Security teams at gates and in car parks have to look beneath parked vehicles, and sometimes pull out or carry off a small object, without sending a person close. They need a flat, remotely driven inspection robot with a camera and a manipulator arm.

Space between a vehicle's wheels is tight, so the robot must move sideways as well as forwards, and turn on the spot. When the crew only wants to look, the arm comes off by hand, without tools. The robot works on paved ground, in rain and road spray.

The crews already stock BB-2590 batteries (24 V class, 290 Wh, 10 A continuous, 112 x 127 x 62 mm, 1.4 kg). These must fit, and be changed with the arm on.

The maker is a small sheet-metal and machine shop. It has no money for casting dies, and two fitters do all the assembly.

| Need | Target or limit |
|---|---|
| Volume | 25 a year |
| Height, arm off | 120 mm at most |
| Length and width, arm's reach aside | 650 and 660 mm at most |
| Mass, complete | 35 kg at most |
| Speed on the level | 0.6 m/s or more |
| Ramp climbed; ramp held with power off | 15°; 20° |
| Emergency stop, rolling down 15° | within 0.3 m |
| Load at full reach | 1 kg |
| Reach from the arm's shoulder | 950 mm or more |
| Ground slope with arm and load in any position | 5° |
| Objects gripped; grip force | up to 100 mm wide; 40 N |
| Camera's view | from level to straight up |
| Running time at 150 W average | 3 h |
| Cost to make; special tooling | €30,000 a robot; €5,000 in all |

**Design reasoning**

**What the brief adds up to**

My mass budget is 28.5 kg, but the pieces as drawn add up to about 31.7 kg. I therefore size brakes and drives for 32.7 kg with the load. A 15° ramp pulls back with 32.7 x 9.81 x sin 15° = 83 N.

**Getting under the car, and sideways**

1. *Three steered, driven wheels.* Two tracks would fit the height, but cannot move sideways. Four steered wheels stand better, but need a fourth drive and springs to keep all four on the ground. Three always touch, so there are no springs. The steering axes are 426 mm apart in front, with the third 381 mm behind.

2. *A 72 mm tyre.* The module stacks up as tyre to 72 mm, bearing plate from 78, steering gear to 90.2, slip-ring bridge to 96.5 and deck underside at 97. A 100 mm tyre would lift the deck to 128 mm, over the limit.
   - The sharp foot of a 15° ramp rises (80 - 36 x tan 7.5°) x tan 15° = 20 mm by the skirts' edge, 80 mm out from the axles. So the skirts end at 22 mm; at 14 they would touch from about 10°. The camera tray, at 24.6 mm, stops 90 mm ahead of the axles, where the ramp has risen 23. More spray escapes than from lower skirts.

3. *The motor lies inside the wheel.* A 28 mm gearmotor above the tyre would also break the height limit. It sits in a hollow 6061 axle, and the hub runs round it on two 35 x 47 x 7 bearings. Below the bearing plate, the swivelling parts stay within a radius of 58 mm, inside a 60 mm well.
   - The ramp needs 83 x 0.036 / 3 = 1.0 N m a wheel; the drive gives 1.4.
   - 1200°/s on a 36 mm radius is 0.75 m/s.

4. *The tyre stands 29 mm off its steering axis,* which leaves room for the motor. At a third of the weight, steering with the wheel locked takes about 107 N x 0.8 x 0.029 m = 2.5 N m; a wheel that carries more has to roll as it steers. The drive gives 3, and 6 at peak, through a 32:1 gearmotor and an 80:25 gear pair.

5. *Power-off brakes in the wheel motors.* They hold 3 x 0.06 x 26 / 0.036 = 130 N. The stop button cuts their own supply, so they close even when rolling wheels feed the motor rail.

**An arm that lifts off by hand**

6. *One plate carries the whole arm.* It is 9.5 mm thick. Two hooks slide 10 mm forward into the rear walls, and the arm's supply mates in the same stroke. Two thumb screws and a wing screw hold it. One control cable unplugs by hand, and its loose plug snaps into a clip on the front wall, below deck level.

7. *No turntable.* The base already turns on the spot, so a yaw axis would add mass and cost for nothing.

**Torque along one metre of arm**

8. *Shoulder.* The moving arm is about 6 kg, centred 0.5 m out, and the load hangs at 1.047 m: 29.4 + 10.3 = 40 N m. The drive is rated at 60. In line behind the reducer, the 142 mm motor would end 135 mm to the right of the robot's middle, but the arm's converter box begins at 109. So the motor lies behind, with a 2:1 belt to a size 25 strain wave gear.

9. *Elbow.* Load, hand and forearm need about 9.81 x (1 x 0.62 + 1.4 x 0.44 + 1.6 x 0.21) = 15 N m, and it has 28. A frameless motor and a ring brake surround a hollow shaft, so the cable runs through the axis to a slip ring and is not twisted over ±150°.

10. *Wrist.* Load and hand need about 9.81 x (1 x 0.196 + 1.4 x 0.02) = 2.2 N m, and it has 7.7. The elbow's 50 mm stator does not fit its 44 mm bore, so a 16 mm motor sits off centre and drives through an 18:36 pair. The roll axis has 2.5 N m; 1 kg held 0.1 m off it needs 1.0.

11. *Links.* The upper tube is 57.15 x 1.6 mm 6061. At the shoulder's peak of 110 N m its bored end (section modulus 3,280 mm³) sees 34 MPa, and about three times that at the edge of its pin hole, against a yield of about 270. Upper arm and forearm lie in planes 104 mm apart, so the tubes pass each other.

12. *Claw.* A screw motor pulls one bronze rack between two toothed fingers, so both move together. A linkage would need more pivots. The M5 thread climbs only 3.3°, so it holds the grip without power. Half of 600 N at 21 mm radius gives 300 x 21 / 118 = 53 N at the tip, before friction.

**Making it 25 times a year without dies**

The tooling limit rules out die-cast housings; the only mould is a small one for the tyre.

- Body, skirts, wells and walls: 5052 sheet, laser-cut, bent or rolled, welded, powder coated.
- Deck: 5052 sheet, screwed on. Battery hatches and hook pockets: milled 6061.
- Forks, black box, shoulder blocks, hand and palm: milled 6061.
- Bright box, camera cradle and camera cover: 5052 sheet, bent or rolled, left bare.
- Arm tubes: drawn 6061, ends bored. Adapter and module plates: laser-cut 6061, then machined.
- Axles, hubs, drums, caps and sockets: turned 6061, with holes drilled in jigs.
- Steering gears and fingers: hard-anodised 7075. Drive discs: 7075. Small gears and input shafts: 42CrMo4.
- Black box top: 3 mm ASA, because the radio must work through it.
- Seven motor boards of one circuit, in two outlines, and one power board.
- Bought: motors, reducers, bearings, seals, belt, slip rings, encoders, radios, computer, camera, connectors and screws.

**Cables and water**

Arm cables run inside the tubes, through 15 mm hardened bushes that also key each socket to its drum. Leads to boards on caps have loops, so a board plugs in with its cap held 50 mm off. Each wheel has a slip ring. A welded wall and a foam ring shut each wheel off from the electronics. The arm's drums have lip seals and O-rings.

With the arm off, rain would run in through the hook slots in the rear walls and the wing screw's nut in the deck, so a welded pocket closes each slot and a bonded cap the nut. Clear film covers two small deck holes over the right battery, where a plug would catch the battery. The deck, belt cover, hand lid and both boxes are bedded in sealant. The bright box has no slots, as its units shed their heat into the plate. Under the black box the plate is pocketed to a 2 mm floor, because windows would let rain in from below. The camera, lamps and fan are waterproof, as rain reaches them through the fan grille and vents.

**Order of assembly and service**

1. Weld and coat the tub; fit plugs, switches and antennas.
2. Fit the camera, plug clip, ribs and posts.
3. Build three wheel modules on the bench, lower them in and screw them from below.
4. Fit computer, radios and boards, then the deck.
5. Slide in the batteries and fit the hatches.
6. Build elbow, wrist and hand with their covers off.
7. Build the shoulder on its plate, laying cables as it closes.
8. Thread, bond and pin each tube; plug in the boards and close the caps.
9. Wire and close the two boxes, then hook the arm on.

For a battery change, two screws free each hatch from above. Both lie clear of the arm's plate.

**Check against the brief**

| Target | Verdict |
|---|---|
| Height, arm off | Met at the supply socket: 109 mm. Not shown at the control cable with its plug in the clip: 102 + 12 + 1.5 = 116 mm, but only if it bends over from its gland at 12 mm radius, so a second clip must hold it down on the deck; the plug lying on the deck makes 121 mm |
| Length, width | Met: 582 mm; 599 mm over the thumb screws |
| Mass | 28.5 kg budget, about 31.7 kg as drawn; to be weighed |
| Speed | Met with the arm forward: 0.75 m/s; missed with it upright or back, where the controller allows only 50 mm/s |
| Climb 15° | Met by torque: 1.4 against 1.0 N m; where a ramp begins with a sharp edge, skirts and tray clear it by 1.8 mm, less what the loaded tyres give, to be tested; missed with the arm right back, where the robot tips first |
| Hold 20° | Brakes hold 130 N, or 24°; missed with the arm right back, and just missed with it upright, where the robot tips first |
| Stop on 15° | (130 - 83) / 32.7 = 1.4 m/s², so about 0.2 m plus the brakes' delay; to be tested |
| 1 kg; reach | Met: 1,067 mm to the tips, 1,047 to the load |
| 5° slope, any position | Missed at worst: reaching back it stands on about 7° with the tyres outboard, 1.6° inboard (estimates, to be tested) |
| Grip | Met for width, 118 mm; force 53 N before friction, to be tested |
| View | Met: 10° down to 100° up |
| Running time | Met: 580 Wh / 150 W = 3.9 h |
| Arm off by hand; batteries changed with arm on | Met: three hand screws and one plug; the 62 mm packs fit a bay 62.9 mm high, behind hatches clear of the arm's plate |
| Rain and spray | Missed as drawn, through the hatch seams, the tilt servo, the bare motor ends, the hand's roll axis and the open connectors listed below; to be tested once all are closed or sealed |
| Cost, tooling, two fitters | Not costed; served by three equal wheel modules, one motor circuit, no yaw axis and no casting dies. Parts, tyre mould and jigs must be priced, and the fitters' hours for 25 a year added up, before release |

Weak spot, still open: without springs, every bump reaches the frame. The shock on axles and wheel bearings at 0.75 m/s has to be worked out.

**Tipping backwards, open seams and bare motors**

The shoulder's stop, the hatch and roll seals, the control cable's deck clip, the connectors' caps and the sealed servo and motors are not yet in the model that follows, and hold up its release.

- The single rear wheel makes reaching back the poor direction. So the controller works out the centre of mass, keeps the tyres outboard and slows the base. A tilt sensor on the power board tells it the slope, and on ramps it keeps the arm forward. Whether the crews can work with the arm forward on ramps and at full speed must be asked of the buyer; until that is answered, those misses stay open. The driven arm joints have no hard end stops, only controller limits. The shoulder must get one, at an angle to be worked out, so that the loaded robot stands on 5° whichever way its tyres point.
- The seams of the hatches are not sealed. They need rubber seals that still let the hatches slide out for a battery change; the seals' section, and their path round the stepped edges, have to be worked out.
- The tilt servo stands in the rain that comes through the camera head's fan grille and vents. A waterproof one of its size and torque has to be found.
- The drive motors' rear ends, with brake and encoder, stand bare in the spray of the wheel wells. There is no room for a cap, so the motors must be bought sealed, in the same length.
- The hand has no seal between neck and spindle, and the grip motor's front opens into the palm. The neck needs a lip seal, and this motor too must be a sealed one.
- With the arm off, the supply socket on the deck and the loose control plug stand open in the rain, with live contacts. Each needs a rubber cap on a cord; the socket's may stand at most 11 mm above it.

design.py (build123d, millimetres) builds the pieces and their assembly, and ends with product, the parts list, where each made piece names the folder of its shop programs. Its other words: bodies: what moves as one, the first standing still; joins: how the copies of a body hold; joints: a tree, each at 0 in the pose drawn; stops: copies that meet at the end of a range; couples: gears, screws, belts and cables; rolls: how it runs on the floor; cables: drawn only; order: each copy with the way it comes from, and how far; show: about six seconds of the product at work; along: threaded on before the wire is fixed; yearly: how many are made in a year; spec: the ratings, loads, sizes and flows of such a product; drives: what moves each axis; tools: tool points with their payload. Part 1 of 6:

FILE: design.py
"""A flat inspection robot on three steered wheels, with a four-axis arm and a claw."""
from functools import cache
from math import acos, atan2, cos, degrees, hypot, pi, radians, sin, tan
from types import SimpleNamespace as Sizes

from build123d import *


def ring(radius, count, start=0):
    """The points of a bolt circle."""
    return [polar(radius, start + 360 * k / count) for k in range(count)]


def polar(radius, angle, centre=(0, 0)):
    return centre[0] + radius * cos(radians(angle)), centre[1] + radius * sin(radians(angle))


def both(points):
    """The points and their mirror images across the middle plane."""
    return [(x, side * y) for side in (-1, 1) for x, y in points]


def around(centre, points):
    return [(centre[0] + x, centre[1] + y) for x, y in points]


# ---------------------------------------------------------------- Screws and fits
PITCH = {2: 0.4, 2.5: 0.45, 3: 0.5, 4: 0.7, 5: 0.8, 6: 1, 8: 1.25}
CLEAR = {2: 2.4, 2.5: 2.9, 3: 3.4, 4: 4.5, 5: 5.5, 6: 6.6}
HEAD = {2: 3.8, 2.5: 4.5, 3: 5.5, 4: 7, 5: 8.5, 6: 10}  # ISO 4762
KEY = {2: 1.5, 2.5: 2, 3: 2.5, 4: 3, 5: 4, 6: 5}
SINK = 2.24  # ISO 10642: head over thread
LEAD = 0.4  # lead-in chamfer
PRESS, SEAT, SLIP = 0.02, 0.01, 0.05  # interference of a hub and of a bearing seat; play of a pilot
FLAT, BOND = {3: 0.3, 5: 0.5, 6: 0.5, 8: 0.5, 10: 0.5, 25: 1}, 0.04  # depth of a shaft's flat; play of a bonded or sliding hub
SNAP = {10: (9.5, 12.1, 0.8), 25: (24.3, 27.8, 1.2), 35: (33.7, 38.3, 1.5)}  # snap rings SW, without lugs: groove, outside, thickness
SNAP_PLAY = 0.1  # a groove is so much wider than its ring
CLINCH_HOLE = {3: 4.2, 6: 8.75}
RUBBER_FIT, PUSH_ON = 0.3, 0.09  # a grommet or cable bush over its hole; a drawn tube over the bore of a plastic push-on hub

# ---------------------------------------------------------------- Body
DECK_Z, BELLY_Z, SKIRT_Z = 100, 31, 22
SHEET, SKIRT_T, THIN = 3.04, 2.28, 1.52
UNDER_Z, FLOOR_Z = DECK_Z - SHEET, BELLY_Z + SHEET
ROOM = UNDER_Z - FLOOR_Z
LOBE_X, LOBE_Y, TAIL_X = 184, 213, -197
LOBE_R, SKIRT_R = 83, 80
WELL_R, WELL_T, WELL_SEAL = 60, 1.21, (116, 124, 3)  # the wall round each wheel, and the foam ring on its rim
LOBES = [(LOBE_X, -LOBE_Y), (LOBE_X, LOBE_Y), (TAIL_X, 0)]
SIDE_Y, RECESS_X = LOBE_Y + LOBE_R, 190
SEAM_X, SEAM = 49, 4
CORNER_X, CORNER_Y = -40, 200  # the deck's cut-off rear corners
LEDGE_X, LEDGE_Y, LEDGE_Z, LEDGE_T = -70, 212, 90, 4
HATCH_T, HATCH_RIB_X = 7, -20
HATCH_SCREWS = [(HATCH_RIB_X, 277), (-165, 209)]  # through the deck, into the hatch's rib and lug
HATCH_PLAY, PAD, PAD_SQUEEZE = 0.8, (8, 40, 4), 0.3  # the foam pad on the rib
RIB_L, RIB_T, SPINE_X, SPINE_Y, CROSS_X = 222, 12.7, -98, 60, 33
CROSS_Y = SPINE_Y + RIB_T / 2
RIB_TOP, RIB_FOOT, RIB_WINDOWS, RIB_WINDOW = (25, 115), (25, 197), (48, 106, 164), (48, 34)
THUMB = (CROSS_X, 282)
POSTS, POST_D = both([(47, 283), (163, 120), (-183, 188)]), 9.525
GAUGE_HOLES = [((-60, -234), 6.2), ((-79, -234), 3.1)]  # over the right battery
GAUGE_FILM, GAUGE_FILM_AT = (30, 14, 0.3), (-69.5, -234)  # clear film over both holes
GLAND, GLAND_D, GROMMET_D = (155, -103), 6, 10  # the grey cable's gland has an M6 thread
BATTERY, BATTERY_X, BATTERY_Y = (112, 127, 62), -30, 135  # BB-2590 case
BATTERY_LOOP, BATTERY_LOOP_X = (16, 16, 30), 35  # the pack's pull strap
GUIDE_H, GUIDE_L, GUIDE_R = 45, 110, 3
BATTERY_PLUG_D, BATTERY_PLUG_Z, BATTERY_PLUG_SCREWS, BATTERY_OFF = 22, 25.5, [(-17, 0), (17, 0)], 1.5
COMPUTER, COMPUTER_AT = (96, 90, 30), (122, 0)  # PC/104 size
COMPUTER_SCREWS = both([(-40, 37), (40, 37)])
RADIO, RADIO_AT, RADIO_SCREWS = (70, 55, 18), both([(-135, 160)]), [(-28, 0), (28, 0)]
PCB_T, STANDOFF_L = 1.6, 10
POWER, POWER_AT, POWER_HOLES = (156, 96), (-12, 0), both([(-73, 43), (0, 43), (73, 43)])
POWER_PLUGS = {"right battery": (-62, -34), "left battery": (-62, 34), "switch": (-72, -8), "stop": (-72, 13), "right radio": (-16, -41), "left radio": (-16, 41),
               "rear": (34, 40), "right": (58, -40), "left": (58, 40), "arm": (40, -39), "chopper": (22, -41), "camera": (70, -18), "computer": (65, 14), "controller": (54, 0)}
CHOPPER, CHOPPER_AT, CHOPPER_SCREWS = (70, 26, 20), (-135, -100), [(-28, 0), (28, 0)]  # burns the braking energy; the belly plate cools it
DRIVER, DRIVER_CORNER, DRIVER_HOLE = (52, 30), 3, 19  # the board of the wheel modules and the hand
DRIVER_HOLES, DRIVER_AT = [(-DRIVER_HOLE, 0), (DRIVER_HOLE, 0)], [(90, -100), (90, 100), (-130, 105)]
DRIVER_PLUGS = {"bus": (19.5, -9, 0), "motors": (6.5, -8.3, 0), "sensors": (-16.5, -10.8, 0)}  # x, y, turn; the tall ones stand beside the roll motor
JOINT_D, JOINT_TURN = 55, 45  # the board in the drums' caps, and how it is turned on its bar
JOINT_PLUGS = {"bus": (0, 22.6, 180), "motors": (0, -22.6, 0), "link": (-20.5, 0, -90), "sensors": (22, 0, 90)}  # the tall ones stand round the elbow's brake
FIT_PITCH, FIT_HEADER, FIT_MATED, FIT_LYING = 3, 9.9, 17.6, 2.3  # Micro-Fit 3.0: a header's length, that with its plug on, and the height of a lying one's wires
NANO_PITCH, NANO_HEADER, NANO_MATED = 2.5, 7.9, 15.6  # Nano-Fit, the same for the plug that feeds a driver or joint board
FIT_PEG, FIT_PEGS = 3, both([(0.35, 2.35)])  # the lying header snaps into the board
SENSOR_PLUG = (13.25, 4.25, 7.3)  # JST GH with 8 poles, mated
SWITCH_AT, ANTENNA_AT, FUSE_AT = (170, 60), (100, 76), (128, 64)  # y, z on the rear walls; the stop button has the left corner to itself
STOP_D, STOP_OUT = 40, 35  # its mushroom stands out beyond the adapter plate

# ---------------------------------------------------------------- Wheel module
AXLE_Z, TYRE_W, TYRE_EDGE, WHEEL_OFF = 36, 24, 32.5, 29
THIN_BEARING = (35, 47, 7)  # 6807
HUB_D, HUB_W, HUB_RIB = 60, 26, 6
DISC_T, DISC_BOSS, DISC_BOSS_L, DISC_SCREWS = 3, 18, 7, ring(26.75, 4, 45)
FORK_FRONT, FORK_BACK, FORK_R, FORK_TOP, FORK_BORE = 9, 19, 25, 71.5, 33
AXLE_FLANGE, AXLE_END, AXLE_WALL, AXLE_SCREWS = 5, 41, 3, ring(21, 4, 45)
SHOULDER_D, TURN_Z, MODULE_T, MODULE_R, MODULE_FLATS = 38.4, 78, 9.53, 76, 148
MODULE_TOP = TURN_Z + MODULE_T
GEAR_FLOOR, SEAT_BOSS, SEAT_TOP, LEG_BOSS = 84.5, 53, 87, 13  # the plate is thinned under the gears, but for its bosses
STEER_M, STEER_TEETH, STEER_PINION, STEER_SHAFT, STEER_REACH = 1.5, 80, 25, 6, 17.5
STEER_CD = STEER_M * (STEER_TEETH + STEER_PINION) / 2
GEAR_Z, GEAR_W, GEAR_SCREWS, GEAR_WINDOWS, GEAR_WINDOW = 85.2, 5, ring(13, 4, 45), ring(42, 6), 22
LEGS, LEG_AF, LEG_TIP = [polar(69, a) for a in (61, -61, 119, -119)], 11.112, 6.4
RETAINER_SCREWS = ring(31, 3, 60)
BRIDGE_Z, BRIDGE_T, BRIDGE_W, BRIDGE_SCREWS = 94, 2.5, 16, both([(0, 68)])
BRIDGE_LOW, CABLE_LEDGE_W, CABLE_LEDGE_Z = 91, 7.5, 92.4
SLIP_RING, SLIP_FLANGE, SLIP_ROTOR, SLIP_SCREWS = (16, 27), (30, 3), (7, 7), both([(0, 11.5)])
STEER_BOX, STEER_SCREWS = (32, 44, 28), [(x, y) for x in (-9, 9) for y in (-9, 23)]
DRIVE_MOTOR = Sizes(d=28, gear=28, body=48, brake=14, encoder=5, pilot=12, shaft=6, reach=14, m=3, screws=ring(11, 3, 30))

# ---------------------------------------------------------------- Camera
TILT_AT, TILT = (260, 69), 12
CRADLE_X, CRADLE_T, CRADLE_BEND, CRADLE_Y, CHEEK_X, CHEEK_R = 200, 3.42, 4.5, 91.2, 266, 36
CRADLE_WINDOWS = [((-17, 17), (104, 20)), ((69, 17), (16, 20))]  # y and z from the tilt axis; size
CRADLE_SCREWS, CHEEK_SCREW, MOUNT_TOP_SCREWS = [(48, 19), (48, -18), (-48, -18)], (13, -19), both([(194.5, 60)])
ARC_R, ARC_W, ARC_FROM, ARC_SPAN = 15.5, 6, 180, 155
MOUNT_Y, MOUNT_SCREWS = 88, both([(-22, 75), (16, 75)])  # z from the tilt axis, y
TRAY_X, TRAY_Y, TRAY_T, TRAY_FLOOR, TRAY_SCREWS = 274, 98, 6.35, 3.35, both([(193.5, 60)])
HEAD_Y, HEAD_R, HEAD_FRONT, HEAD_COVER_T, HEAD_WALLS = 90, 28, 27, 1.21, (8, 12)
HEAD_STEP, HEAD_BACK, HEAD_SKIN = (-79, -60, 20), 0, 3  # the face's recess: from y, to y, floor
HEAD_DRAIN, HEAD_DRAIN_D = (-66, -11), 3.2  # in the recess
LENS_Y, LENS_D, LAMP_OFF, LAMP = -19, 29, 26, (5, 34)
LAMP_PLAY = 0.2  # of a lamp's nose in its slot
GRILLE_Y, GRILLE_W, GRILLE_UP, GRILLE_LEAN, GRILLE_RINGS = 47, 62, 32, 25, [(3.5, 12.5, 4), (15, 23, 8)]
FAN, FAN_LUG, FAN_SCREWS = (50, 10), 9, [(-20, -20), (20, 20)]
LENS_SCREWS, SERVO_SCREWS, HEAD_CABLE, HEAD_WAY = [(-14, 17), (14, -17)], [(-17, 2.5), (-10.5, 2.5)], 215, 5.5
HEAD_COVER_SCREWS = [(12, -86), (12, 87)]
TILT_BUSH, TILT_HUB, TILT_HUB_SCREWS, SERVO_SHAFT = (8, 10, 6, 15), (20, 2), both([(0, 7)]), 5
CAMERA_PLUG = (-112, 48)

# ---------------------------------------------------------------- Adapter plate and boxes
PLATE_T = 9.53
PLATE_Z = DECK_Z + PLATE_T
PLATE_REAR, PLATE_TAB, PLATE_SIDE, PLATE_FRONT, EAR_R = -202, -217, 178, 40, 11
HOOK_Y, HOOK_W, HOOK_H, HOOK_TOE, HOOK_SCREWS = 158, 34, 18, 6, [(-209, -12), (-209, 12)]
HOOK_POCKET = (46, 13, 8)  # closes the hook's slot inside the rear wall
THUMB_HEAD, THUMB_STEM, THUMB_H = (35, 5), 13, 28
KNOB_AT, KNOB_H, KNOB_WING = (-94, -137), 68, (32, 9, 26)  # its wings leave 20 for the fingers at the belt cover
BRIGHT, BRIGHT_AT, BRIGHT_BEND, BRIGHT_LIP = (131, 111, 62), (18.5, -164.5), 1.6, 16
BRIGHT_SCREWS, BRIGHT_PLUG = both([(-45, 45), (45, 45)]), (-23, 38)
EARTH_SCREW = (-23, 12)  # y and z on the bright box's front
ARM_CHOPPER_X = 46
CONVERTER, CONVERTER_X, CONVERTER_SCREWS = (72, 56, 24), -24.5, [(-26, 0), (26, 0)]
DOCK, DOCK_X, DOCK_SCREWS, DOCK_STROKE = (14, 30, 9), 48, both([(0, 10.5)]), 10  # the arm's supply mates as the plate slides onto its hooks
DECK_FEED, BOX_FEED = ((DOCK_X + side * DOCK[0] / 2, BRIGHT_AT[1]) for side in (1, -1))
PLATE_WINDOWS = [((-76, 2), (130, 96)), ((DOCK_X + DOCK_STROKE / 2, BRIGHT_AT[1]), (48, 40))]
PLATE_POCKETS, PLATE_FLOOR = [((54.5, 145), (170, 40)), ((54.5, 207), (170, 40))], 2  # under the black box, closed against rain from below
BLACK, BLACK_AT, BLACK_WALL, BLACK_ROUND = (211, 128, 63), (54.5, 176), 3, 12
PANEL, PANEL_X, PANEL_R, PANEL_SEAM, PANEL_LEDGE, PANEL_BED = (189, 120, 3), -4, 2.5, 1, 5, 0.5  # the black box's top
PANEL_ANTENNA, BLACK_ROOF = (110, 20, 1), 6
BLACK_SCREWS, BLACK_PLUGS = both([(-98, 56.5), (98, 56.5)]), [(-40, 34), (3, 31)]
CONTROLLER, CONTROLLER_SCREWS = (130, 90, 32), [(-55, 0), (55, 0)]
PANEL_D, PANEL_HOLE, COUPLING_D = 16, 16.2, 14  # panel parts have an M16x1 barrel, plugs an M14x1 coupling
PLUG_CLIP, PLUG_CLIP_WALL, PLUG_CLIP_AT = (20, 10, 22), 1, (115, 62)  # y and z on the front wall: it holds the signal plug while the arm is off

# ---------------------------------------------------------------- Arm: axes and pose
SHOULDER = (-50, 184)
UPPER_L, FORE_L = 428, 423
UPPER_UP, FORE_UP, HAND_UP, ROLL = 67, 21.2, -68, 36
UPPER_Y, FORE_Y, HAND_Y = -28, 76, -21
ELBOW = polar(UPPER_L, UPPER_UP, SHOULDER)
WRIST = polar(FORE_L, FORE_UP, ELBOW)
UPPER_TUBE = Sizes(d=57.15, wall=1.6, seat=54.4, bore=45, spigot=55, m=5, screws=both([(-6.5, 14.5), (6.5, 14.5)]))
FORE_TUBE = Sizes(d=44.45, wall=1.6, seat=41.7, bore=35.5, spigot=44, m=4, screws=both([(-5, 12), (5, 12)]))
CABLE_WAY, SMALL_WAY, TUBE_PIN, TUBE_PIN_AT, TUBE_GLUE = 12, 8, 3, 20, 0.1  # the tubes' ends are bored for this glue line
WAY_DOWEL = (10, 15, 12)  # DIN 179 bush: it keys a socket to its drum, and the cables run through it

# ---------------------------------------------------------------- Shoulder
DRUM_R, DRUM_BORE, DRUM_GAP = 45, 74, 0.5
NEAR_Y, INNER_Y, FAR_Y, OUTER_Y = -97, -65, 70, 102
HOUSING_REAR, HOUSING_STEP, HOUSING_FOOT, HOUSING_WALL, HOUSING_FLOOR = -210, (-184, 155), -152, 9, 10
HOUSING_SCREWS = [(-87, 224.5), (-205.5, 190), (-9.5, 150), (-60, 114), (-140, 114)]
PEDESTAL_X, PEDESTAL_TOP, PEDESTAL_Z = (-150, -3), 137, 124
FEET, FOOT_R, FOOT_T = [(x, y) for x in (6, -159) for y in (-50, 55)], 9, 6
NEAR_SCREWS, FAR_SCREWS, WAY_X, BLOCK_WAY = [(x, PEDESTAL_Z) for x in (-125, -82, -22)], [(-82, 116), (-22, 116)], -50, (87, 130)
BLOCK_DOWEL, BLOCK_DOWELS, DOWEL_DEEP = (6, 16), [(-12, 116), (-88, 130)], 8.5  # in both sides of the pedestal: they line up the shoulder's bearings and carry its torque
DOWEL_SLIP = 0.03  # a dowel is pressed into one piece, and its hole in the other is reamed so much over size
BLOCK_DOWEL_HOLE = BLOCK_DOWEL[0] + DOWEL_SLIP
CAN_AT, CAN_D, CAN_BORE, CAN_L, CAN_SCREWS = (-174, 182), 50, 40, 170, ring(22.5, 3, 90)
MAIN_BEARING, SHAFT_BEARING = (60, 78, 10), (10, 19, 5)  # 6812 and 6800
TRUNNION_L, TRUNNION_PILOT, TRUNNION_SCREWS, TRUNNION_WAY, TRUNNION_SENSOR = 62, (30, 4), ring(23, 4, 45), 24.5, 22
SHOULDER_TRACK = (59, 4)  # bore and width of the magnet ring, which runs 0.5 from the read head
BELT_PITCH, BELT_W, BELT_T, BELT_Y, PULLEY_TEETH, PULLEY_FLAT = 3, 9, 1.3, -87, (18, 36), 13.2  # HTD 3M
IDLER_AT, IDLER_THROW, IDLER_HEAD = (-112, 192), 1.5, 4.5  # on the back of a 333 mm belt; its eccentric takes up 0.7 more or less
SHOULDER_GEAR_Y, BLOCK_WALL = 7, 12  # the reducer lies deep in the drum, to leave room for the driver's plugs
SHOULDER_GEAR = Sizes(d=85, case=32, long=37, out=70, way=24, wave=10, ring=ring(39.5, 12, 15), flange=ring(21, 8, 22.5), m=6, seal=(72, 85, 5))  # size 25
GREASE_RIB, GREASE_WEB, GREASE_ROOM, INPUT_SEAL = (71, 3), 2.5, (66, 1.5), (10, 18, 4)  # the drum's rib, and the wall on it that keeps the reducer's grease in
SHOULDER_MOTOR = Sizes(d=32, gear=34, body=72, brake=24, encoder=12, pilot=20, shaft=8, reach=27, m=3, screws=ring(13, 4, 45))

# ---------------------------------------------------------------- Elbow and wrist
ELBOW_D, ELBOW_BORE, ELBOW_YS = 77, 62, (-60, 46, 105)  # near end, seam, far end
WRIST_D, WRIST_BORE, WRIST_END, WRIST_CASE, WRIST_SEAM = 57, 44, 108, (59, 29.5), 19
ELBOW_GEAR_Y, ELBOW_WALL, WRIST_GEAR_Y, LINER_D, LINER_WALL = 10, 11, 40, 6.35, 0.5
SHAFT_BORE, LINER_SEAT = 7.2, LINER_D + 0.03  # the liners' seats are reamed
ELBOW_GEAR = Sizes(d=70, case=25.5, long=29.7, out=56, way=20, wave=15, ring=ring(32, 6), flange=ring(17, 6), m=4, seal=(60, 70, 5),
                   room=(58, 2), bearing=SHAFT_BEARING, carrier=13, back=44, liner=48.5, track=14, sensor=-14.5)  # size 20
WRIST_GEAR = Sizes(d=55, case=21, long=25, out=42, way=12, wave=11, ring=ring(24.5, 6), flange=ring(12.5, 6), m=3, seal=(45, 55, 4),
                   room=(42, 8), bearing=(10, 15, 4), carrier=10, back=18, liner=24, track=10, sensor=12.5)  # size 14
STATOR, ROTOR, STATOR_Z, CUP = (30.6, 50, 18), (10.04, 30, 14), -31.5, (59, -33)  # frameless torque motor
BRAKE_D, BRAKE_FLANGE, BRAKE_HUB, BRAKE_SCREWS, STATOR_LEAD = 38, 2, (20, 7), ring(27.2, 3, 30), polar(23.5, -30)
BRAKE_SPIGOT, BRAKE_RECESS = (44, 1.3), (23, 3.2)  # the brake is centred in the stator's cup, and centres the liner's steady
STEADY_T, STEADY_H, STEADY_BORE, STEADY_WINDOW = 3, 9, 19, 11
LEAD_CLIP, LEAD_CLIP_WALL, ELBOW_CLIP_R, HAND_CLIP_Z = (10, 6, 6.5), 0.8, 24.3, 22  # holds the service loops at their roots
ELBOW_RING, ELBOW_RING_FLANGE, ELBOW_RING_ROTOR, ELBOW_RING_SCREWS = (12.5, 22), (24, 2.5), (5, 4), both([(0, 9.3)])  # capsule slip ring
WRIST_M, WRIST_TEETH, WRIST_PINION, SPUR_W = 0.5, 36, 18, 6
WRIST_CD = WRIST_M * (WRIST_TEETH + WRIST_PINION) / 2
WRIST_MOTOR = Sizes(d=16, gear=12, body=23, brake=8, encoder=5, pilot=7, shaft=3, reach=12, m=2, screws=[(-6.5, 0), (6.5, 0)])
CAP_T, CAP_SPIGOT, CAP_CORD, CAP_ROW = 3, 6, 2, [(-10.5, 0), (0, 0), (10.5, 0)]
CAP_SCREWS, WRIST_CAP_SCREWS, BAR = ring(35, 6), ring(25.3, 4, 45), (46, 8, 5)
SHOULDER_SOCKET = Sizes(tube=UPPER_TUBE, drum=DRUM_R, collar=66, top=60)
ELBOW_SOCKET = Sizes(tube=UPPER_TUBE, drum=ELBOW_D / 2, collar=62, top=66)
FORE_SOCKET = Sizes(tube=FORE_TUBE, drum=ELBOW_D / 2, collar=50, top=55)
WRIST_SOCKET = Sizes(tube=FORE_TUBE, drum=WRIST_D / 2, collar=48, top=44)

# ---------------------------------------------------------------- Hand: z up along the roll axis from the wrist axis
HAND_X, HAND_NEAR, HAND_FAR, HAND_ROUND = 22, -49.5, 22, (16, 4)
HAND_BOTTOM, HAND_TOP, HAND_LID, HAND_WALL, BULKHEAD = -32, 72, 4, 6, (-15, -10)
DOME_Y, DOME_D, DOME_H, BOARD_BOSS = -12, 35, 15, 6
LID_SCREWS = [(side * x, y) for side in (-1, 1) for x, y in ((18, 18), (18.7, -30))]
NECK_SCREWS = [(side * x, y) for side in (-1, 1) for x, y in ((18, 18), (17.5, -30))]
NECK_DOWEL, NECK_DOWELS, NECK_DOWEL_IN, DOWEL_ROOM = (4, 10), [(0, -45.3), (-17.5, -17)], 6, 0.7  # they line the pinion's bearing up with its motor
NECK_DOWEL_HOLE = NECK_DOWEL[0] + DOWEL_SLIP
YOKE_T, YOKE_CHEEK, YOKE_H, YOKE_END, YOKE_SCREWS = 9, 4, 15, -15, both([(-9, 8), (12, 8)])
PORT_LEVELS, PORT_TURN = (24, -3), 32  # two blanking screws in the near end
LEVER_AT, LEVER_L, LEVER_W, LEVER_FOOT, LEVER_SCREWS, LEVER_STUD = (-10, 56), 49, 8, 4, [(-8, 0), (8, 0)], 15
NECK_D, NECK_END, NECK_FLANGE, SPINDLE_D, SPINDLE_TOP, SPINDLE_FLOOR = 43, -66.5, 6, 38, -15.5, 5
ROLL_BEARING, ROLL_M, ROLL_TEETH, ROLL_PINION = (25, 37, 7), 0.8, 45, 25  # 6805
ROLL_CD = ROLL_M * (ROLL_TEETH + ROLL_PINION) / 2
ROLL_MOTOR = Sizes(d=22, gear=30, body=26, brake=0, encoder=6, pilot=10, shaft=6, reach=20, m=2.5, screws=[(-8.5, 0), (8.5, 0)])
STUB_BEARING, ROLL_COLLAR, ROLL_TRACK = (10, 15, 4), (32, 4), (30, 34, 3)  # the pinion's 6700; the gear's collar, and the magnet ring above it
ROLL_SENSOR_R, ROLL_SENSOR_TURN = 24.5, -58
GRIP_MOTOR = Sizes(d=19, gear=28, body=30, brake=0, encoder=6, pilot=9, shaft=5, reach=25.5, m=2, screws=both([(0, 7.5)]))
PALM_TOP, PALM_BOTTOM, PALM_W, PALM_T, NOSE_W, NOSE_END = -79.5, -110.5, 37.5, 15, 12, -122
PALM_SCREWS, PALM_PLUG, PALM_ROUND = both([(-11, 10), (11, 10)]), -95, 6
FINGER_T, FINGER_PLAY, PIVOT, PIVOT_PIN, FINGER_BUSH = 9.53, 0.17, (28, -98), (6, 20), 8
CLAW_M, CLAW_TEETH, CLAW_FIRST, CLAW_RANGE = 2, 21, 191, (-9.3, 24)
CLAW_R = CLAW_M * CLAW_TEETH / 2
RACK_TOP, RACK_L, RACK_PIN_Z, RACK_PIN = -83.5, 27, -106.5, (4, 30)
OVERTRAVEL = 0.3  # takes up the backlash once the tips have met
RACK_RANGE = [radians(a) * CLAW_R for a in CLAW_RANGE]
FINGER = [(-15, -8), (-15, -42, 14), (5.5, -60, 26), (5.5, -97, 20), (-11, -101), (-11, -105), (-7.5, -109, 2.5), (-9, -118), (-6, -118),
          (-2.5, -110, 4), (14.5, -101, 26), (14.5, -56, 36), (-4.5, -40, 8), (-4.5, -12, 8), (4.5, -3.9), (0, 0)]  # x, y, corner radius; from the pivot


# ================================================================ Features
X, Y, Z = Vector(1, 0, 0), Vector(0, 1, 0), Vector(0, 0, 1)
UP, DOWN = (Align.CENTER, Align.CENTER, Align.MIN), (Align.CENTER, Align.CENTER, Align.MAX)
CUT = Mode.SUBTRACT


def face(normal, level, points):
    """Places on the face at this level of the normal's axis; a point gives the two other coordinates, in the order x, y, z."""
    k = [abs(c) for c in normal].index(1)
    return [Plane((*p[:k], level, *p[k:]), x_dir=Y if k == 0 else X, z_dir=normal).location for p in points]


def on(normal, level, points=((0, 0),)):
    return Locations(*face(normal, level, points))


def drilled(d, depth):
    Cylinder(d / 2, depth, align=DOWN, mode=CUT)


def boss(d, height):
    Cylinder(d / 2, height, align=UP)


def sunk(d, rim):
    """A 90 degree countersink or lead-in."""
    Cone(d / 2, rim / 2, (rim - d) / 2, align=DOWN, mode=CUT)


def bored(d, depth):
    drilled(d, depth)
    sunk(d, d + 2 * LEAD)


def tapped(m, depth):
    """A blind thread, with its core hole three pitches deeper."""
    drilled(m, depth)
    drilled(m - PITCH[m], depth + 3 * PITCH[m])


def countersunk(m, depth):
    drilled(CLEAR[m], depth)
    sunk(CLEAR[m], SINK * m)


def counterbored(m, depth, deep):
    drilled(CLEAR[m], depth)
    drilled(HEAD[m] + 0.6, deep)


def flat_bore(d, low, high):
    """Fits a shaft whose flat faces +x."""
    with BuildSketch(Plane.XY.offset(low)) as sketch:
        Circle((d + BOND) / 2)
        with Locations(((d + BOND) / 2 - FLAT[d], 0)):
            Rectangle(d, d, align=(Align.MIN, Align.CENTER), mode=CUT)
    extrude(sketch.sketch, high - low, dir=Z, mode=CUT)


def flat(d, low, high):
    with Locations((d / 2 - FLAT[d], 0, low)):
        Box(d, d, high - low, align=(Align.MIN, Align.CENTER, Align.MIN), mode=CUT)


def groove(d, z):
    """The corners of a snap ring's groove that begins at z, in a bearing seat of this size."""
    seat, root, wide = (d + SEAT) / 2, SNAP[d][0] / 2, SNAP[d][2] + SNAP_PLAY
    return (seat, z), (root, z), (root, z + wide), (seat, z + wide)


def outline(points, plane=Plane.XY):
    """A closed outline; a third number rounds that corner."""
    with BuildSketch(plane) as sketch:
        Polygon(*[p[:2] for p in points], align=None)
        for x, y, radius in (p for p in points if len(p) > 2):
            fillet(sketch.vertices().sort_by_distance((x, y, 0))[0], radius)
    return sketch.sketch


def prism(points, low, high, mode=Mode.ADD):
    extrude(outline(points, Plane.XY.offset(low)), high - low, dir=Z, mode=mode)


def section(*points):
    """Half a section (r, z) to revolve; a third number chamfers that corner."""
    corners = []
    for before, p, after in zip(points[-1:] + points[:-1], points, points[1:] + points[:1]):
        here = Vector(*p[:2])
        corners += [here + (Vector(*q[:2]) - here).normalized() * p[2] for q in (before, after)] if len(p) > 2 else [here]
    return outline([(c.X, c.Y) for c in corners], Plane.XZ)


def teeth(module, count, backlash, first=0, only=None):
    """An involute gear of 20 degrees, or a sector with only so many teeth, which run clockwise from the first."""
    pitch = module * count / 2
    base, tip, root = pitch * cos(radians(20)), pitch + module, pitch - 1.25 * module
    involute = lambda r: tan(acos(min(base / r, 1))) - acos(min(base / r, 1))
    half = lambda r: degrees((pi * module - 2 * backlash) / 4 / pitch + involute(pitch) - involute(r))
    low, step = max(base, root), 360 / count
    arc = lambda *points: Edge.make_three_point_arc(*[polar(*q) for q in points])
    line = lambda *points: Edge.make_line(*[polar(*q) for q in points])
    edges = []
    for k in range(only or count):
        a = first - k * step
        for side in (1, -1):
            edges.append(arc(*[(r, a + side * half(r)) for r in (low, (low + tip) / 2, tip)]))
            if low > root:
                edges.append(line((root, a + side * half(low)), (low, a + side * half(low))))
        edges.append(line((tip, a + half(tip)), (tip, a - half(tip))))
        if k + 1 != only:
            edges.append(line((root, a - half(low)), (root, a - step + half(low))))
    if only:
        end = a - half(low)
        edges += [arc((root, end), (root, end - 2), (root, end - 4)), line((root, end - 4), (0, 0)), line((0, 0), (root, first + step)),
                  arc((root, first + step), (root, first + step / 2), (root, first + half(low)))]
    with BuildSketch() as sketch:
        add(Face(Wire(edges)))
    return sketch.sketch


def cut_teeth(module, count, low, high, first=0):
    """Cuts the tooth gaps into a turned blank."""
    gear = teeth(module, count, 0.06 * module, first)
    with BuildSketch(Plane.XY.offset(low)) as gaps:
        Circle(module * (count + 4) / 2)
        add(gear, mode=CUT)
    extrude(gaps.sketch, high - low, dir=Z, mode=CUT)


def folded(points, thickness, radius, plane=Plane.XY):
    """The section of a bent sheet whose outer face runs through the points, turning left."""
    way = [(Vector(*b) - Vector(*a)).normalized() for a, b in zip(points, points[1:])]
    left = [Vector(-w.Y, w.X) * thickness for w in way]
    inner = [Vector(*points[0]) + left[0], *(Vector(*p) + a + b for p, a, b in zip(points[1:], left, left[1:])), Vector(*points[-1]) + left[-1]]
    return outline([points[0], *((*p, radius + thickness) for p in points[1:-1]), points[-1],
                    (inner[-1].X, inner[-1].Y), *((p.X, p.Y, radius) for p in inner[-2:0:-1]), (inner[0].X, inner[0].Y)], plane)


def mirrored(piece):
    with BuildPart() as p:
        add(piece)
        mirror(about=Plane.XZ, mode=Mode.REPLACE)
    return p.part


# ================================================================ Body
LEG_SPOTS = [(x + way * u, y + way * v) for (x, y), way in zip(LOBES, (1, 1, -1)) for u, v in LEGS]
RIB_SPOTS = lambda along: both([(SPINE_X + s, SPINE_Y) for s in along] + [(CROSS_X, CROSS_Y + s) for s in along])
DECK_SCREWS = [p for k, p in enumerate(LEG_SPOTS) if k % len(LEGS) < 2] + POSTS + RIB_SPOTS(RIB_TOP)
FRAME_SCREWS = POSTS + RIB_SPOTS(RIB_FOOT)
UNIT_SCREWS = around(COMPUTER_AT, COMPUTER_SCREWS) + [p for at in RADIO_AT for p in around(at, RADIO_SCREWS)] + around(CHOPPER_AT, CHOPPER_SCREWS)
STANDOFFS = around(POWER_AT, POWER_HOLES) + [p for at in DRIVER_AT for p in around(at, DRIVER_HOLES)]


@cache
def make_deck():
    half = [(RECESS_X, LOBE_Y), (LOBE_X, SIDE_Y), (CORNER_X, SIDE_Y), (TAIL_X - 2, CORNER_Y)]
    with BuildPart() as p:
        with BuildSketch(Plane.XY.offset(UNDER_Z)):
            Polygon(*half, *[(x, -y) for x, y in half[::-1]], align=None)
            with Locations(*LOBES):
                Circle(LOBE_R)
        extrude(amount=SHEET)
        with on(Z, DECK_Z, DECK_SCREWS):
            countersunk(3, SHEET)
        with on(Z, DECK_Z, both(HATCH_SCREWS)):
            countersunk(4, SHEET)
        with on(Z, DECK_Z, both([THUMB])):
            drilled(CLEAR[6], SHEET)
        with on(Z, DECK_Z, around(DECK_FEED, DOCK_SCREWS)):
            drilled(CLEAR[3], SHEET)
        for at, d in GAUGE_HOLES + [(GLAND, GLAND_D), (DECK_FEED, GROMMET_D), (KNOB_AT, CLINCH_HOLE[6])]:
            with on(Z, DECK_Z, [at]):
                drilled(d, SHEET)
    return p.part


@cache
def make_belly_plate():
    inside, rear = SKIRT_R - SKIRT_T, TAIL_X + SHEET
    half = [(LOBE_X, LOBE_Y + inside), (SEAM_X - SEAM, LOBE_Y + inside), (SEAM_X - SEAM, SIDE_Y), (LEDGE_X, SIDE_Y), (TAIL_X, LEDGE_Y),
            (TAIL_X, CORNER_Y), (rear, CORNER_Y), (rear, inside), (TAIL_X, inside)]
    with BuildPart() as p:
        with BuildSketch(Plane.XY.offset(BELLY_Z)):
            Polygon(*half, *[(x, -y) for x, y in half[::-1]], align=None)
            with Locations(*LOBES):
                Circle(inside)
                Circle(WELL_R + WELL_T + SLIP, mode=CUT)
        extrude(amount=SHEET)
        with on(-Z, BELLY_Z, LEG_SPOTS + FRAME_SCREWS + UNIT_SCREWS):
            countersunk(3, SHEET)
        with on(-Z, BELLY_Z, STANDOFFS):
            drilled(CLINCH_HOLE[3], SHEET)
    return p.part


def half_ring(low, high):
    with BuildSketch(Plane.XY.offset(low)) as sketch:
        Circle(SKIRT_R)
        Circle(SKIRT_R - SKIRT_T, mode=CUT)
        Rectangle(SKIRT_R, 2 * SKIRT_R, align=(Align.MIN, Align.CENTER), mode=Mode.INTERSECT)
    extrude(sketch.sketch, high - low, dir=Z)


@cache
def make_right_skirt():
    with BuildPart() as p:
        half_ring(SKIRT_Z, UNDER_Z)
        with Locations((0, -SKIRT_R, BELLY_Z)):
            Box(LOBE_X - SEAM_X, SKIRT_T, UNDER_Z - BELLY_Z, align=(Align.MAX, Align.MIN, Align.MIN))
    return p.part


@cache
def make_left_skirt():
    return mirrored(make_right_skirt())


@cache
def make_rear_skirt():
    with BuildPart() as p:
        half_ring(SKIRT_Z, UNDER_Z)
    return p.part


@cache
def make_wheel_guard():
    with BuildPart() as p:
        half_ring(SKIRT_Z, BELLY_Z)
    return p.part


WELL_TOP = TURN_Z - WELL_SEAL[2] * (1 - PAD_SQUEEZE)


@cache
def make_well_wall():
    """With the module plate for a roof, it shuts the wheel off from the gears and the electronics."""
    with BuildPart() as p:
        with BuildSketch(Plane.XY.offset(BELLY_Z)):
            Circle(WELL_R + WELL_T)
            Circle(WELL_R, mode=CUT)
        extrude(amount=WELL_TOP - BELLY_Z)
    return p.part


@cache
def make_front_wall():
    """Flat: x is the robot's y, y its z."""
    with BuildPart() as p:
        with BuildSketch():
            with Locations((0, BELLY_Z)):
                Rectangle(2 * (LOBE_Y - SKIRT_R), UNDER_Z - BELLY_Z, align=(Align.CENTER, Align.MIN))
            with Locations(*[(y, TILT_AT[1] + z) for z, y in MOUNT_SCREWS]):
                Circle(CLEAR[4] / 2, mode=CUT)
            with Locations(CAMERA_PLUG):
                Circle(PANEL_HOLE / 2, mode=CUT)
            with Locations(PLUG_CLIP_AT):
                Circle(1.5, mode=CUT)
        extrude(amount=SHEET)
    return p.part


@cache
def make_rear_wall():
    with BuildPart() as p:
        with BuildSketch():
            with Locations((SKIRT_R - SKIRT_T, BELLY_Z)):
                Rectangle(CORNER_Y - 0.5 - SKIRT_R + SKIRT_T, UNDER_Z - BELLY_Z, align=Align.MIN)
            with Locations(SWITCH_AT, FUSE_AT):
                Circle(PANEL_HOLE / 2, mode=CUT)
            with Locations(ANTENNA_AT):
                Circle(CLEAR[6] / 2, mode=CUT)
            with Locations((HOOK_Y, DECK_Z - HOOK_H + HOOK_TOE / 2)):
                RectangleRounded(HOOK_W + 3, HOOK_TOE + 1, 1, mode=CUT)
        extrude(amount=SHEET)
    return p.part


@cache
def make_hook_pocket():
    """Welded over the hook's slot, inside the rear wall; its mouth is z = 0."""
    with BuildPart() as p:
        Box(*HOOK_POCKET, align=UP)
        with BuildSketch():
            RectangleRounded(HOOK_W + 6, HOOK_TOE + 1, 3)
        extrude(amount=HOOK_POCKET[2] - THIN, mode=CUT)
    return p.part


PAD_Y = BATTERY_Y + BATTERY[1] + PAD[2] * (1 - PAD_SQUEEZE)


@cache
def make_left_hatch():
    """Closes the battery bay and forms the rear corner; the pad on its rib holds the battery home."""
    front, inner, rib = SEAM_X - SEAM, SIDE_Y - HATCH_T, PAD[0] / 2
    end = [(TAIL_X, CORNER_Y), (TAIL_X + HATCH_T, CORNER_Y)]
    side = [(HATCH_RIB_X - rib, inner, 8.5), (HATCH_RIB_X - rib, PAD_Y), (HATCH_RIB_X + rib, PAD_Y), (HATCH_RIB_X + rib, inner, 8.5), (front, inner), (front, SIDE_Y)]
    ledge, riser = [(LEDGE_X, SIDE_Y), (TAIL_X, LEDGE_Y)], [(-155, CORNER_Y, 6), (-148, 226, 10), (CORNER_X - 4, inner, 10)]
    with BuildPart() as p:
        prism([*end, (TAIL_X + HATCH_T, LEDGE_Y - 3.8, 9), (LEDGE_X + 2, inner, 10), *side, *ledge], FLOOR_Z + HATCH_PLAY, LEDGE_Z - LEDGE_T)
        prism([end[0], *riser, *side, *ledge], LEDGE_Z - LEDGE_T, LEDGE_Z)
        prism([end[0], *riser, *side, (CORNER_X, SIDE_Y), (TAIL_X, CORNER_Y + 1.5)], LEDGE_Z, UNDER_Z)
        with on(Z, UNDER_Z, HATCH_SCREWS[:1]):
            tapped(4, 9)
        with on(Z, UNDER_Z, HATCH_SCREWS[1:]):
            drilled(4, UNDER_Z - LEDGE_Z + LEDGE_T)
    return p.part


@cache
def make_right_hatch():
    return mirrored(make_left_hatch())


@cache
def make_rib():
    with BuildPart() as p:
        with BuildSketch():
            Rectangle(RIB_L, ROOM, align=Align.MIN)
            with Locations(*[(x, ROOM / 2) for x in RIB_WINDOWS]):
                RectangleRounded(*RIB_WINDOW, 8, mode=CUT)
        extrude(amount=RIB_T / 2, both=True)
        with on(Y, ROOM, [(x, 0) for x in RIB_TOP]):
            tapped(3, 8)
        with on(-Y, 0, [(x, 0) for x in RIB_FOOT]):
            tapped(3, 8)
        with on(Y, ROOM, [(THUMB[1] - CROSS_Y, 0)]):
            tapped(6, 15)
    return p.part


@cache
def make_deck_post():
    with BuildPart() as p:
        revolve(section((0, 0), (POST_D / 2, 0, LEAD), (POST_D / 2, ROOM, LEAD), (0, ROOM)))
        with Locations(*face(-Z, 0, [(0, 0)]), *face(Z, ROOM, [(0, 0)])):
            tapped(3, 8)
    return p.part


GUIDE_X, GUIDE_Y = BATTERY_X - BATTERY[0] / 2 - 0.5 - SKIRT_T, BATTERY_Y - BATTERY_OFF - SKIRT_T


@cache
def make_left_guide():
    with BuildPart() as p:
        extrude(folded([(GUIDE_X, GUIDE_Y + GUIDE_L), (GUIDE_X, GUIDE_Y), (GUIDE_X + GUIDE_L, GUIDE_Y)], SKIRT_T, GUIDE_R), GUIDE_H, dir=Z)
        with on(-Y, GUIDE_Y, [(BATTERY_X, BATTERY_PLUG_Z)]):
            drilled(BATTERY_PLUG_D, SKIRT_T)
        with on(Y, GUIDE_Y + SKIRT_T, around((BATTERY_X, BATTERY_PLUG_Z), BATTERY_PLUG_SCREWS)):
            countersunk(3, SKIRT_T)
    return p.part


@cache
def make_right_guide():
    return mirrored(make_left_guide())

@cache
def make_driver_board():
    with BuildPart() as p:
        with BuildSketch() as sketch:
            Rectangle(*DRIVER)
            chamfer(sketch.vertices(), DRIVER_CORNER)
            with Locations(*DRIVER_HOLES):
                Circle(1.6, mode=CUT)
        extrude(amount=PCB_T)
    return p.part


@cache
def make_joint_board():
    with BuildPart() as p:
        with BuildSketch():
            Circle(JOINT_D / 2)
            with PolarLocations(DRIVER_HOLE, 2, -JOINT_TURN):
                Circle(1.6, mode=CUT)
            with Locations(*around(JOINT_PLUGS["link"], FIT_PEGS)):
                Circle(FIT_PEG / 2, mode=CUT)
        extrude(amount=PCB_T)
    return p.part


@cache
def make_power_board():
    with BuildPart() as p:
        with BuildSketch():
            Rectangle(*POWER)
            with Locations(*POWER_HOLES):
                Circle(1.6, mode=CUT)
        extrude(amount=PCB_T)
    return p.part


# ================================================================ Wheel module
# Axle, hub, tyre and disc: z along the axle, outward from the steering axis.
HUB_FROM, HUB_TO = WHEEL_OFF - HUB_W / 2, WHEEL_OFF + HUB_W / 2
WHEEL_BEARINGS = (HUB_FROM + 1, HUB_FROM + 1 + THIN_BEARING[2] + HUB_RIB)
WHEEL_CLIP = WHEEL_BEARINGS[1] + THIN_BEARING[2]
SPIGOT_TOP = TURN_Z + THIN_BEARING[2] + 1.2
SLIP_BOTTOM = BRIDGE_Z - SLIP_RING[1]
ROTOR_SCREW = (0, SLIP_BOTTOM - SLIP_ROTOR[1] / 2 - 0.2)


@cache
def make_axle():
    seat, flange, bore = (THIN_BEARING[0] + SEAT) / 2, FORK_FRONT + AXLE_FLANGE, DRIVE_MOTOR.d / 2 + 0.25
    pilot, floor = (FORK_BORE - SLIP) / 2, AXLE_END - AXLE_WALL
    with BuildPart() as p:
        revolve(section((bore, FORK_FRONT - 3, LEAD), (pilot, FORK_FRONT - 3, LEAD), (pilot, FORK_FRONT), (FORK_R, FORK_FRONT), (FORK_R, flange),
                        (SHOULDER_D / 2, flange), (SHOULDER_D / 2, WHEEL_BEARINGS[0]), (seat, WHEEL_BEARINGS[0]),
                        *groove(THIN_BEARING[0], WHEEL_CLIP), (seat, AXLE_END, LEAD),
                        (DRIVE_MOTOR.pilot / 2, AXLE_END), (DRIVE_MOTOR.pilot / 2, floor), (bore, floor)))
        with on(Z, flange, AXLE_SCREWS):
            drilled(3, AXLE_FLANGE)
        with on(Z, AXLE_END, DRIVE_MOTOR.screws):
            countersunk(3, AXLE_WALL)
    return p.part


@cache
def make_wheel_hub():
    seat, rib = (THIN_BEARING[1] - SEAT) / 2, THIN_BEARING[1] / 2 - 2
    with BuildPart() as p:
        revolve(section((seat, HUB_FROM, LEAD), (HUB_D / 2, HUB_FROM, LEAD), (HUB_D / 2, HUB_TO, LEAD), (seat, HUB_TO, LEAD),
                        (seat, WHEEL_BEARINGS[1]), (rib, WHEEL_BEARINGS[1]), (rib, WHEEL_BEARINGS[1] - HUB_RIB), (seat, WHEEL_BEARINGS[1] - HUB_RIB)))
        with on(Z, HUB_TO, DISC_SCREWS):
            tapped(3, 7)
    return p.part


@cache
def make_tyre():
    bore, half = HUB_D / 2 + 0.02, TYRE_W / 2
    with BuildPart() as p:
        with BuildSketch(Plane.XZ):
            with BuildLine():
                Polyline((TYRE_EDGE, -half), (bore, -half), (bore, half), (TYRE_EDGE, half))
                ThreePointArc((TYRE_EDGE, half), (AXLE_Z, 0), (TYRE_EDGE, -half))
            make_face()
        revolve()
    return p.part


@cache
def make_drive_disc():
    """The flat in its bore carries the torque; the set screw only takes up the play."""
    d, pilot, top = DRIVE_MOTOR.shaft, (THIN_BEARING[1] - SLIP) / 2, HUB_TO + DISC_T
    with BuildPart() as p:
        revolve(section((0, HUB_TO), (pilot - 2.5, HUB_TO), (pilot - 2.5, HUB_TO - 2), (pilot, HUB_TO - 2, LEAD), (pilot, HUB_TO), (HUB_D / 2, HUB_TO),
                        (HUB_D / 2, top, LEAD), (DISC_BOSS / 2, top), (DISC_BOSS / 2, top + DISC_BOSS_L, LEAD), (0, top + DISC_BOSS_L)))
        flat_bore(d, HUB_TO, top + DISC_BOSS_L)
        with on(-Z, HUB_TO):
            sunk(d - 2 * FLAT[d], d + 0.6)
        with on(Z, top, DISC_SCREWS):
            drilled(CLEAR[3], DISC_T)
        with on(X, DISC_BOSS / 2, [(0, top + DISC_BOSS_L / 2)]):
            drilled(3, DISC_BOSS / 2)
    return p.part


@cache
def make_fork():
    with BuildPart() as p:
        with BuildSketch(Plane.XZ.offset(FORK_FRONT)):
            with Locations((0, AXLE_Z)):
                Circle(FORK_R)
                Rectangle(2 * FORK_R, FORK_TOP - AXLE_Z, align=(Align.CENTER, Align.MIN))
                Circle(FORK_BORE / 2, mode=CUT)
            with Locations((0, SLIP_BOTTOM - SLIP_ROTOR[1])):  # cable window
                RectangleRounded(9, 14, 4.2, align=(Align.CENTER, Align.MAX), mode=CUT)
        extrude(amount=-FORK_FRONT - FORK_BACK)
        seat = (THIN_BEARING[0] + SEAT) / 2
        revolve(section((0, FORK_TOP), (FORK_BACK, FORK_TOP), (FORK_BACK, TURN_Z), (seat, TURN_Z), (seat, SPIGOT_TOP, LEAD), (0, SPIGOT_TOP)))
        with on(Z, SPIGOT_TOP):
            bored(SLIP_RING[0] + 1, SPIGOT_TOP - SLIP_BOTTOM + 0.5)
            drilled(SLIP_ROTOR[0] + 2 * SLIP, SPIGOT_TOP - SLIP_BOTTOM + SLIP_ROTOR[1] + 3)
        with on(Z, SPIGOT_TOP, GEAR_SCREWS):
            tapped(3, 8)
        with on(Y, FORK_BACK, around((0, AXLE_Z), AXLE_SCREWS)):
            counterbored(3, FORK_FRONT + FORK_BACK, 8)
        with on(Y, FORK_BACK, [ROTOR_SCREW]):
            drilled(CLEAR[3], 9)
            drilled(3, FORK_BACK)
    return p.part


@cache
def make_steering_gear(cut=True):
    tip, top, hub, way = STEER_M * (STEER_TEETH + 2) / 2, GEAR_Z + GEAR_W, TURN_Z + THIN_BEARING[2], SLIP_RING[0] / 2 + 0.5
    pilot, recess, web = (THIN_BEARING[0] + SLIP) / 2, SEAT_BOSS / 2 + 1, SEAT_TOP + 0.6
    with BuildPart() as p:
        revolve(section((way, SPIGOT_TOP + 0.2), (pilot, SPIGOT_TOP + 0.2), (pilot, hub), (SHOULDER_D / 2, hub), (SHOULDER_D / 2, web), (recess, web), (recess, GEAR_Z),
                        (tip, GEAR_Z), (tip, top), (way, top, LEAD)))
        with on(Z, top, GEAR_SCREWS):
            countersunk(3, top - hub)
        with on(Z, top, GEAR_WINDOWS):
            drilled(GEAR_WINDOW, GEAR_W)
        if cut:
            cut_teeth(STEER_M, STEER_TEETH, GEAR_Z, top)
    return p.part


@cache
def make_steering_pinion(cut=True):
    """The flat in its bore carries the torque; the set screw only takes up the play."""
    d, tip, wide = STEER_SHAFT, STEER_M * (STEER_PINION + 2) / 2, GEAR_W + 0.4
    with BuildPart() as p:
        revolve(section((0, 0), (tip, 0), (tip, wide), (8, wide), (8, wide + 5.6, LEAD), (0, wide + 5.6)))
        fillet([e for e in p.edges().filter_by(GeomType.CIRCLE).filter_by_position(Axis.Z, wide, wide) if e.radius < 9], 0.8)
        flat_bore(d, 0, wide + 5.6)
        with on(-Z, 0):
            sunk(d - 2 * FLAT[d], d + 0.6)
        with on(X, 8, [(0, wide + 2.9)]):
            drilled(3, 8)
        if cut:
            cut_teeth(STEER_M, STEER_PINION, 0, wide)
    return p.part


@cache
def make_module_plate():
    with BuildPart() as p:
        with BuildSketch(Plane.XY.offset(TURN_Z)) as sketch:
            Circle(MODULE_R)
            with Locations((0, 7)):
                Rectangle(STEER_CD + 18, 52, align=(Align.MAX, Align.CENTER))
            fillet([v for v in sketch.vertices() if v.X < 0 and v.Y], 7)
            Rectangle(4 * MODULE_R, MODULE_FLATS, mode=Mode.INTERSECT)
        extrude(amount=GEAR_FLOOR - TURN_Z)
        with on(Z, GEAR_FLOOR):
            boss(SEAT_BOSS, SEAT_TOP - GEAR_FLOOR)
        with on(Z, GEAR_FLOOR, LEGS):
            boss(LEG_BOSS, MODULE_TOP - GEAR_FLOOR)
        with on(-Z, TURN_Z):
            bored(THIN_BEARING[1], THIN_BEARING[2])
            drilled(THIN_BEARING[1] - 4, MODULE_T)
        with on(-Z, TURN_Z, RETAINER_SCREWS + BRIDGE_SCREWS):
            drilled(3, MODULE_T)
        with on(-Z, TURN_Z, LEGS):
            drilled(8, MODULE_T)
        with on(-Z, TURN_Z, [(-STEER_CD, 0)]):
            drilled(12, MODULE_T)
        with on(Z, GEAR_FLOOR, around((-STEER_CD, 0), STEER_SCREWS)):
            countersunk(3, MODULE_T)
    return p.part


@cache
def make_retainer():
    with BuildPart() as p:
        with BuildSketch():
            Circle(36.5)
            Circle(THIN_BEARING[1] / 2 - 2, mode=CUT)
        extrude(amount=-SKIRT_T)
        with on(-Z, -SKIRT_T, RETAINER_SCREWS):
            countersunk(3, SKIRT_T)
    return p.part


@cache
def make_module_leg():
    """Hexagon bar: its stud goes through the module plate and carries the deck."""
    with BuildPart() as p:
        with BuildSketch(Plane.XY.offset(FLOOR_Z)):
            RegularPolygon(LEG_AF / 2, 6, major_radius=False)
        extrude(amount=TURN_Z - FLOOR_Z)
        revolve(section((0, TURN_Z), (3.1, TURN_Z), (3.1, TURN_Z + 2.5), (4, TURN_Z + 2.5), (4, MODULE_TOP - 4 + LEG_TIP / 2), (LEG_TIP / 2, MODULE_TOP), (LEG_TIP / 2, UNDER_Z, 0.3), (0, UNDER_Z)))
        with Locations(*face(-Z, FLOOR_Z, [(0, 0)]), *face(Z, UNDER_Z, [(0, 0)])):
            tapped(3, 7)
    return p.part


@cache
def make_bridge():
    """Holds the slip ring; the ledge along its side carries the ring's cable over the gear."""
    top, end = BRIDGE_Z + BRIDGE_T, BRIDGE_SCREWS[1][1]
    with BuildPart() as p:
        with BuildSketch(Plane.XY.offset(GEAR_FLOOR)):
            with Locations((-CABLE_LEDGE_W / 2, 0)):
                RectangleRounded(BRIDGE_W + CABLE_LEDGE_W, 2 * end + 11, 3)
        extrude(amount=top - GEAR_FLOOR)
        for under, span in ((BRIDGE_LOW, 2 * end - 10), (BRIDGE_Z, SLIP_FLANGE[0] + 6)):
            with Locations((0, 0, under)):
                Box(2 * BRIDGE_W, span, top, align=DOWN, mode=CUT)
        with Locations((-BRIDGE_W, 0, CABLE_LEDGE_Z)):
            Box(BRIDGE_W, 4 * end, top, align=UP, mode=CUT)
        with on(Z, top, BRIDGE_SCREWS):
            countersunk(3, top - GEAR_FLOOR)
        with on(Z, top, SLIP_SCREWS):
            countersunk(2.5, BRIDGE_T)
    return p.part


# ================================================================ Camera
HEAD_CORE = HEAD_R - HEAD_COVER_T
HEAD_FACE = [(HEAD_FRONT, -HEAD_Y), (HEAD_FRONT, HEAD_STEP[0]), (HEAD_STEP[2], HEAD_STEP[0]), (HEAD_STEP[2], HEAD_STEP[1]), (HEAD_FRONT, HEAD_STEP[1]), (HEAD_FRONT, HEAD_Y)]
GRILLE = Plane((Pos(HEAD_FRONT, GRILLE_Y, -HEAD_CORE) * Rot(Y=-GRILLE_LEAN) * Pos(Z=GRILLE_UP)) * Plane.YZ.location)
HEAD_VENTS = [(-66 + 9 * k) for k in range(5)]


@cache
def make_camera_mount():
    back, z = LOBE_X + SHEET, TILT_AT[1]
    with BuildPart() as p:
        with BuildSketch(Plane.YZ.offset(back)):
            with Locations((0, BELLY_Z)):
                Rectangle(2 * MOUNT_Y, UNDER_Z - BELLY_Z, align=(Align.CENTER, Align.MIN))
        extrude(amount=CRADLE_X - back)
        with on(X, CRADLE_X, [(y, z + h) for h, y in MOUNT_SCREWS] + around((0, z), CRADLE_SCREWS)):
            drilled(4, CRADLE_X - back)
        with Locations(*face(-Z, BELLY_Z, TRAY_SCREWS), *face(Z, UNDER_Z, MOUNT_TOP_SCREWS)):
            tapped(4, 9)
    return p.part
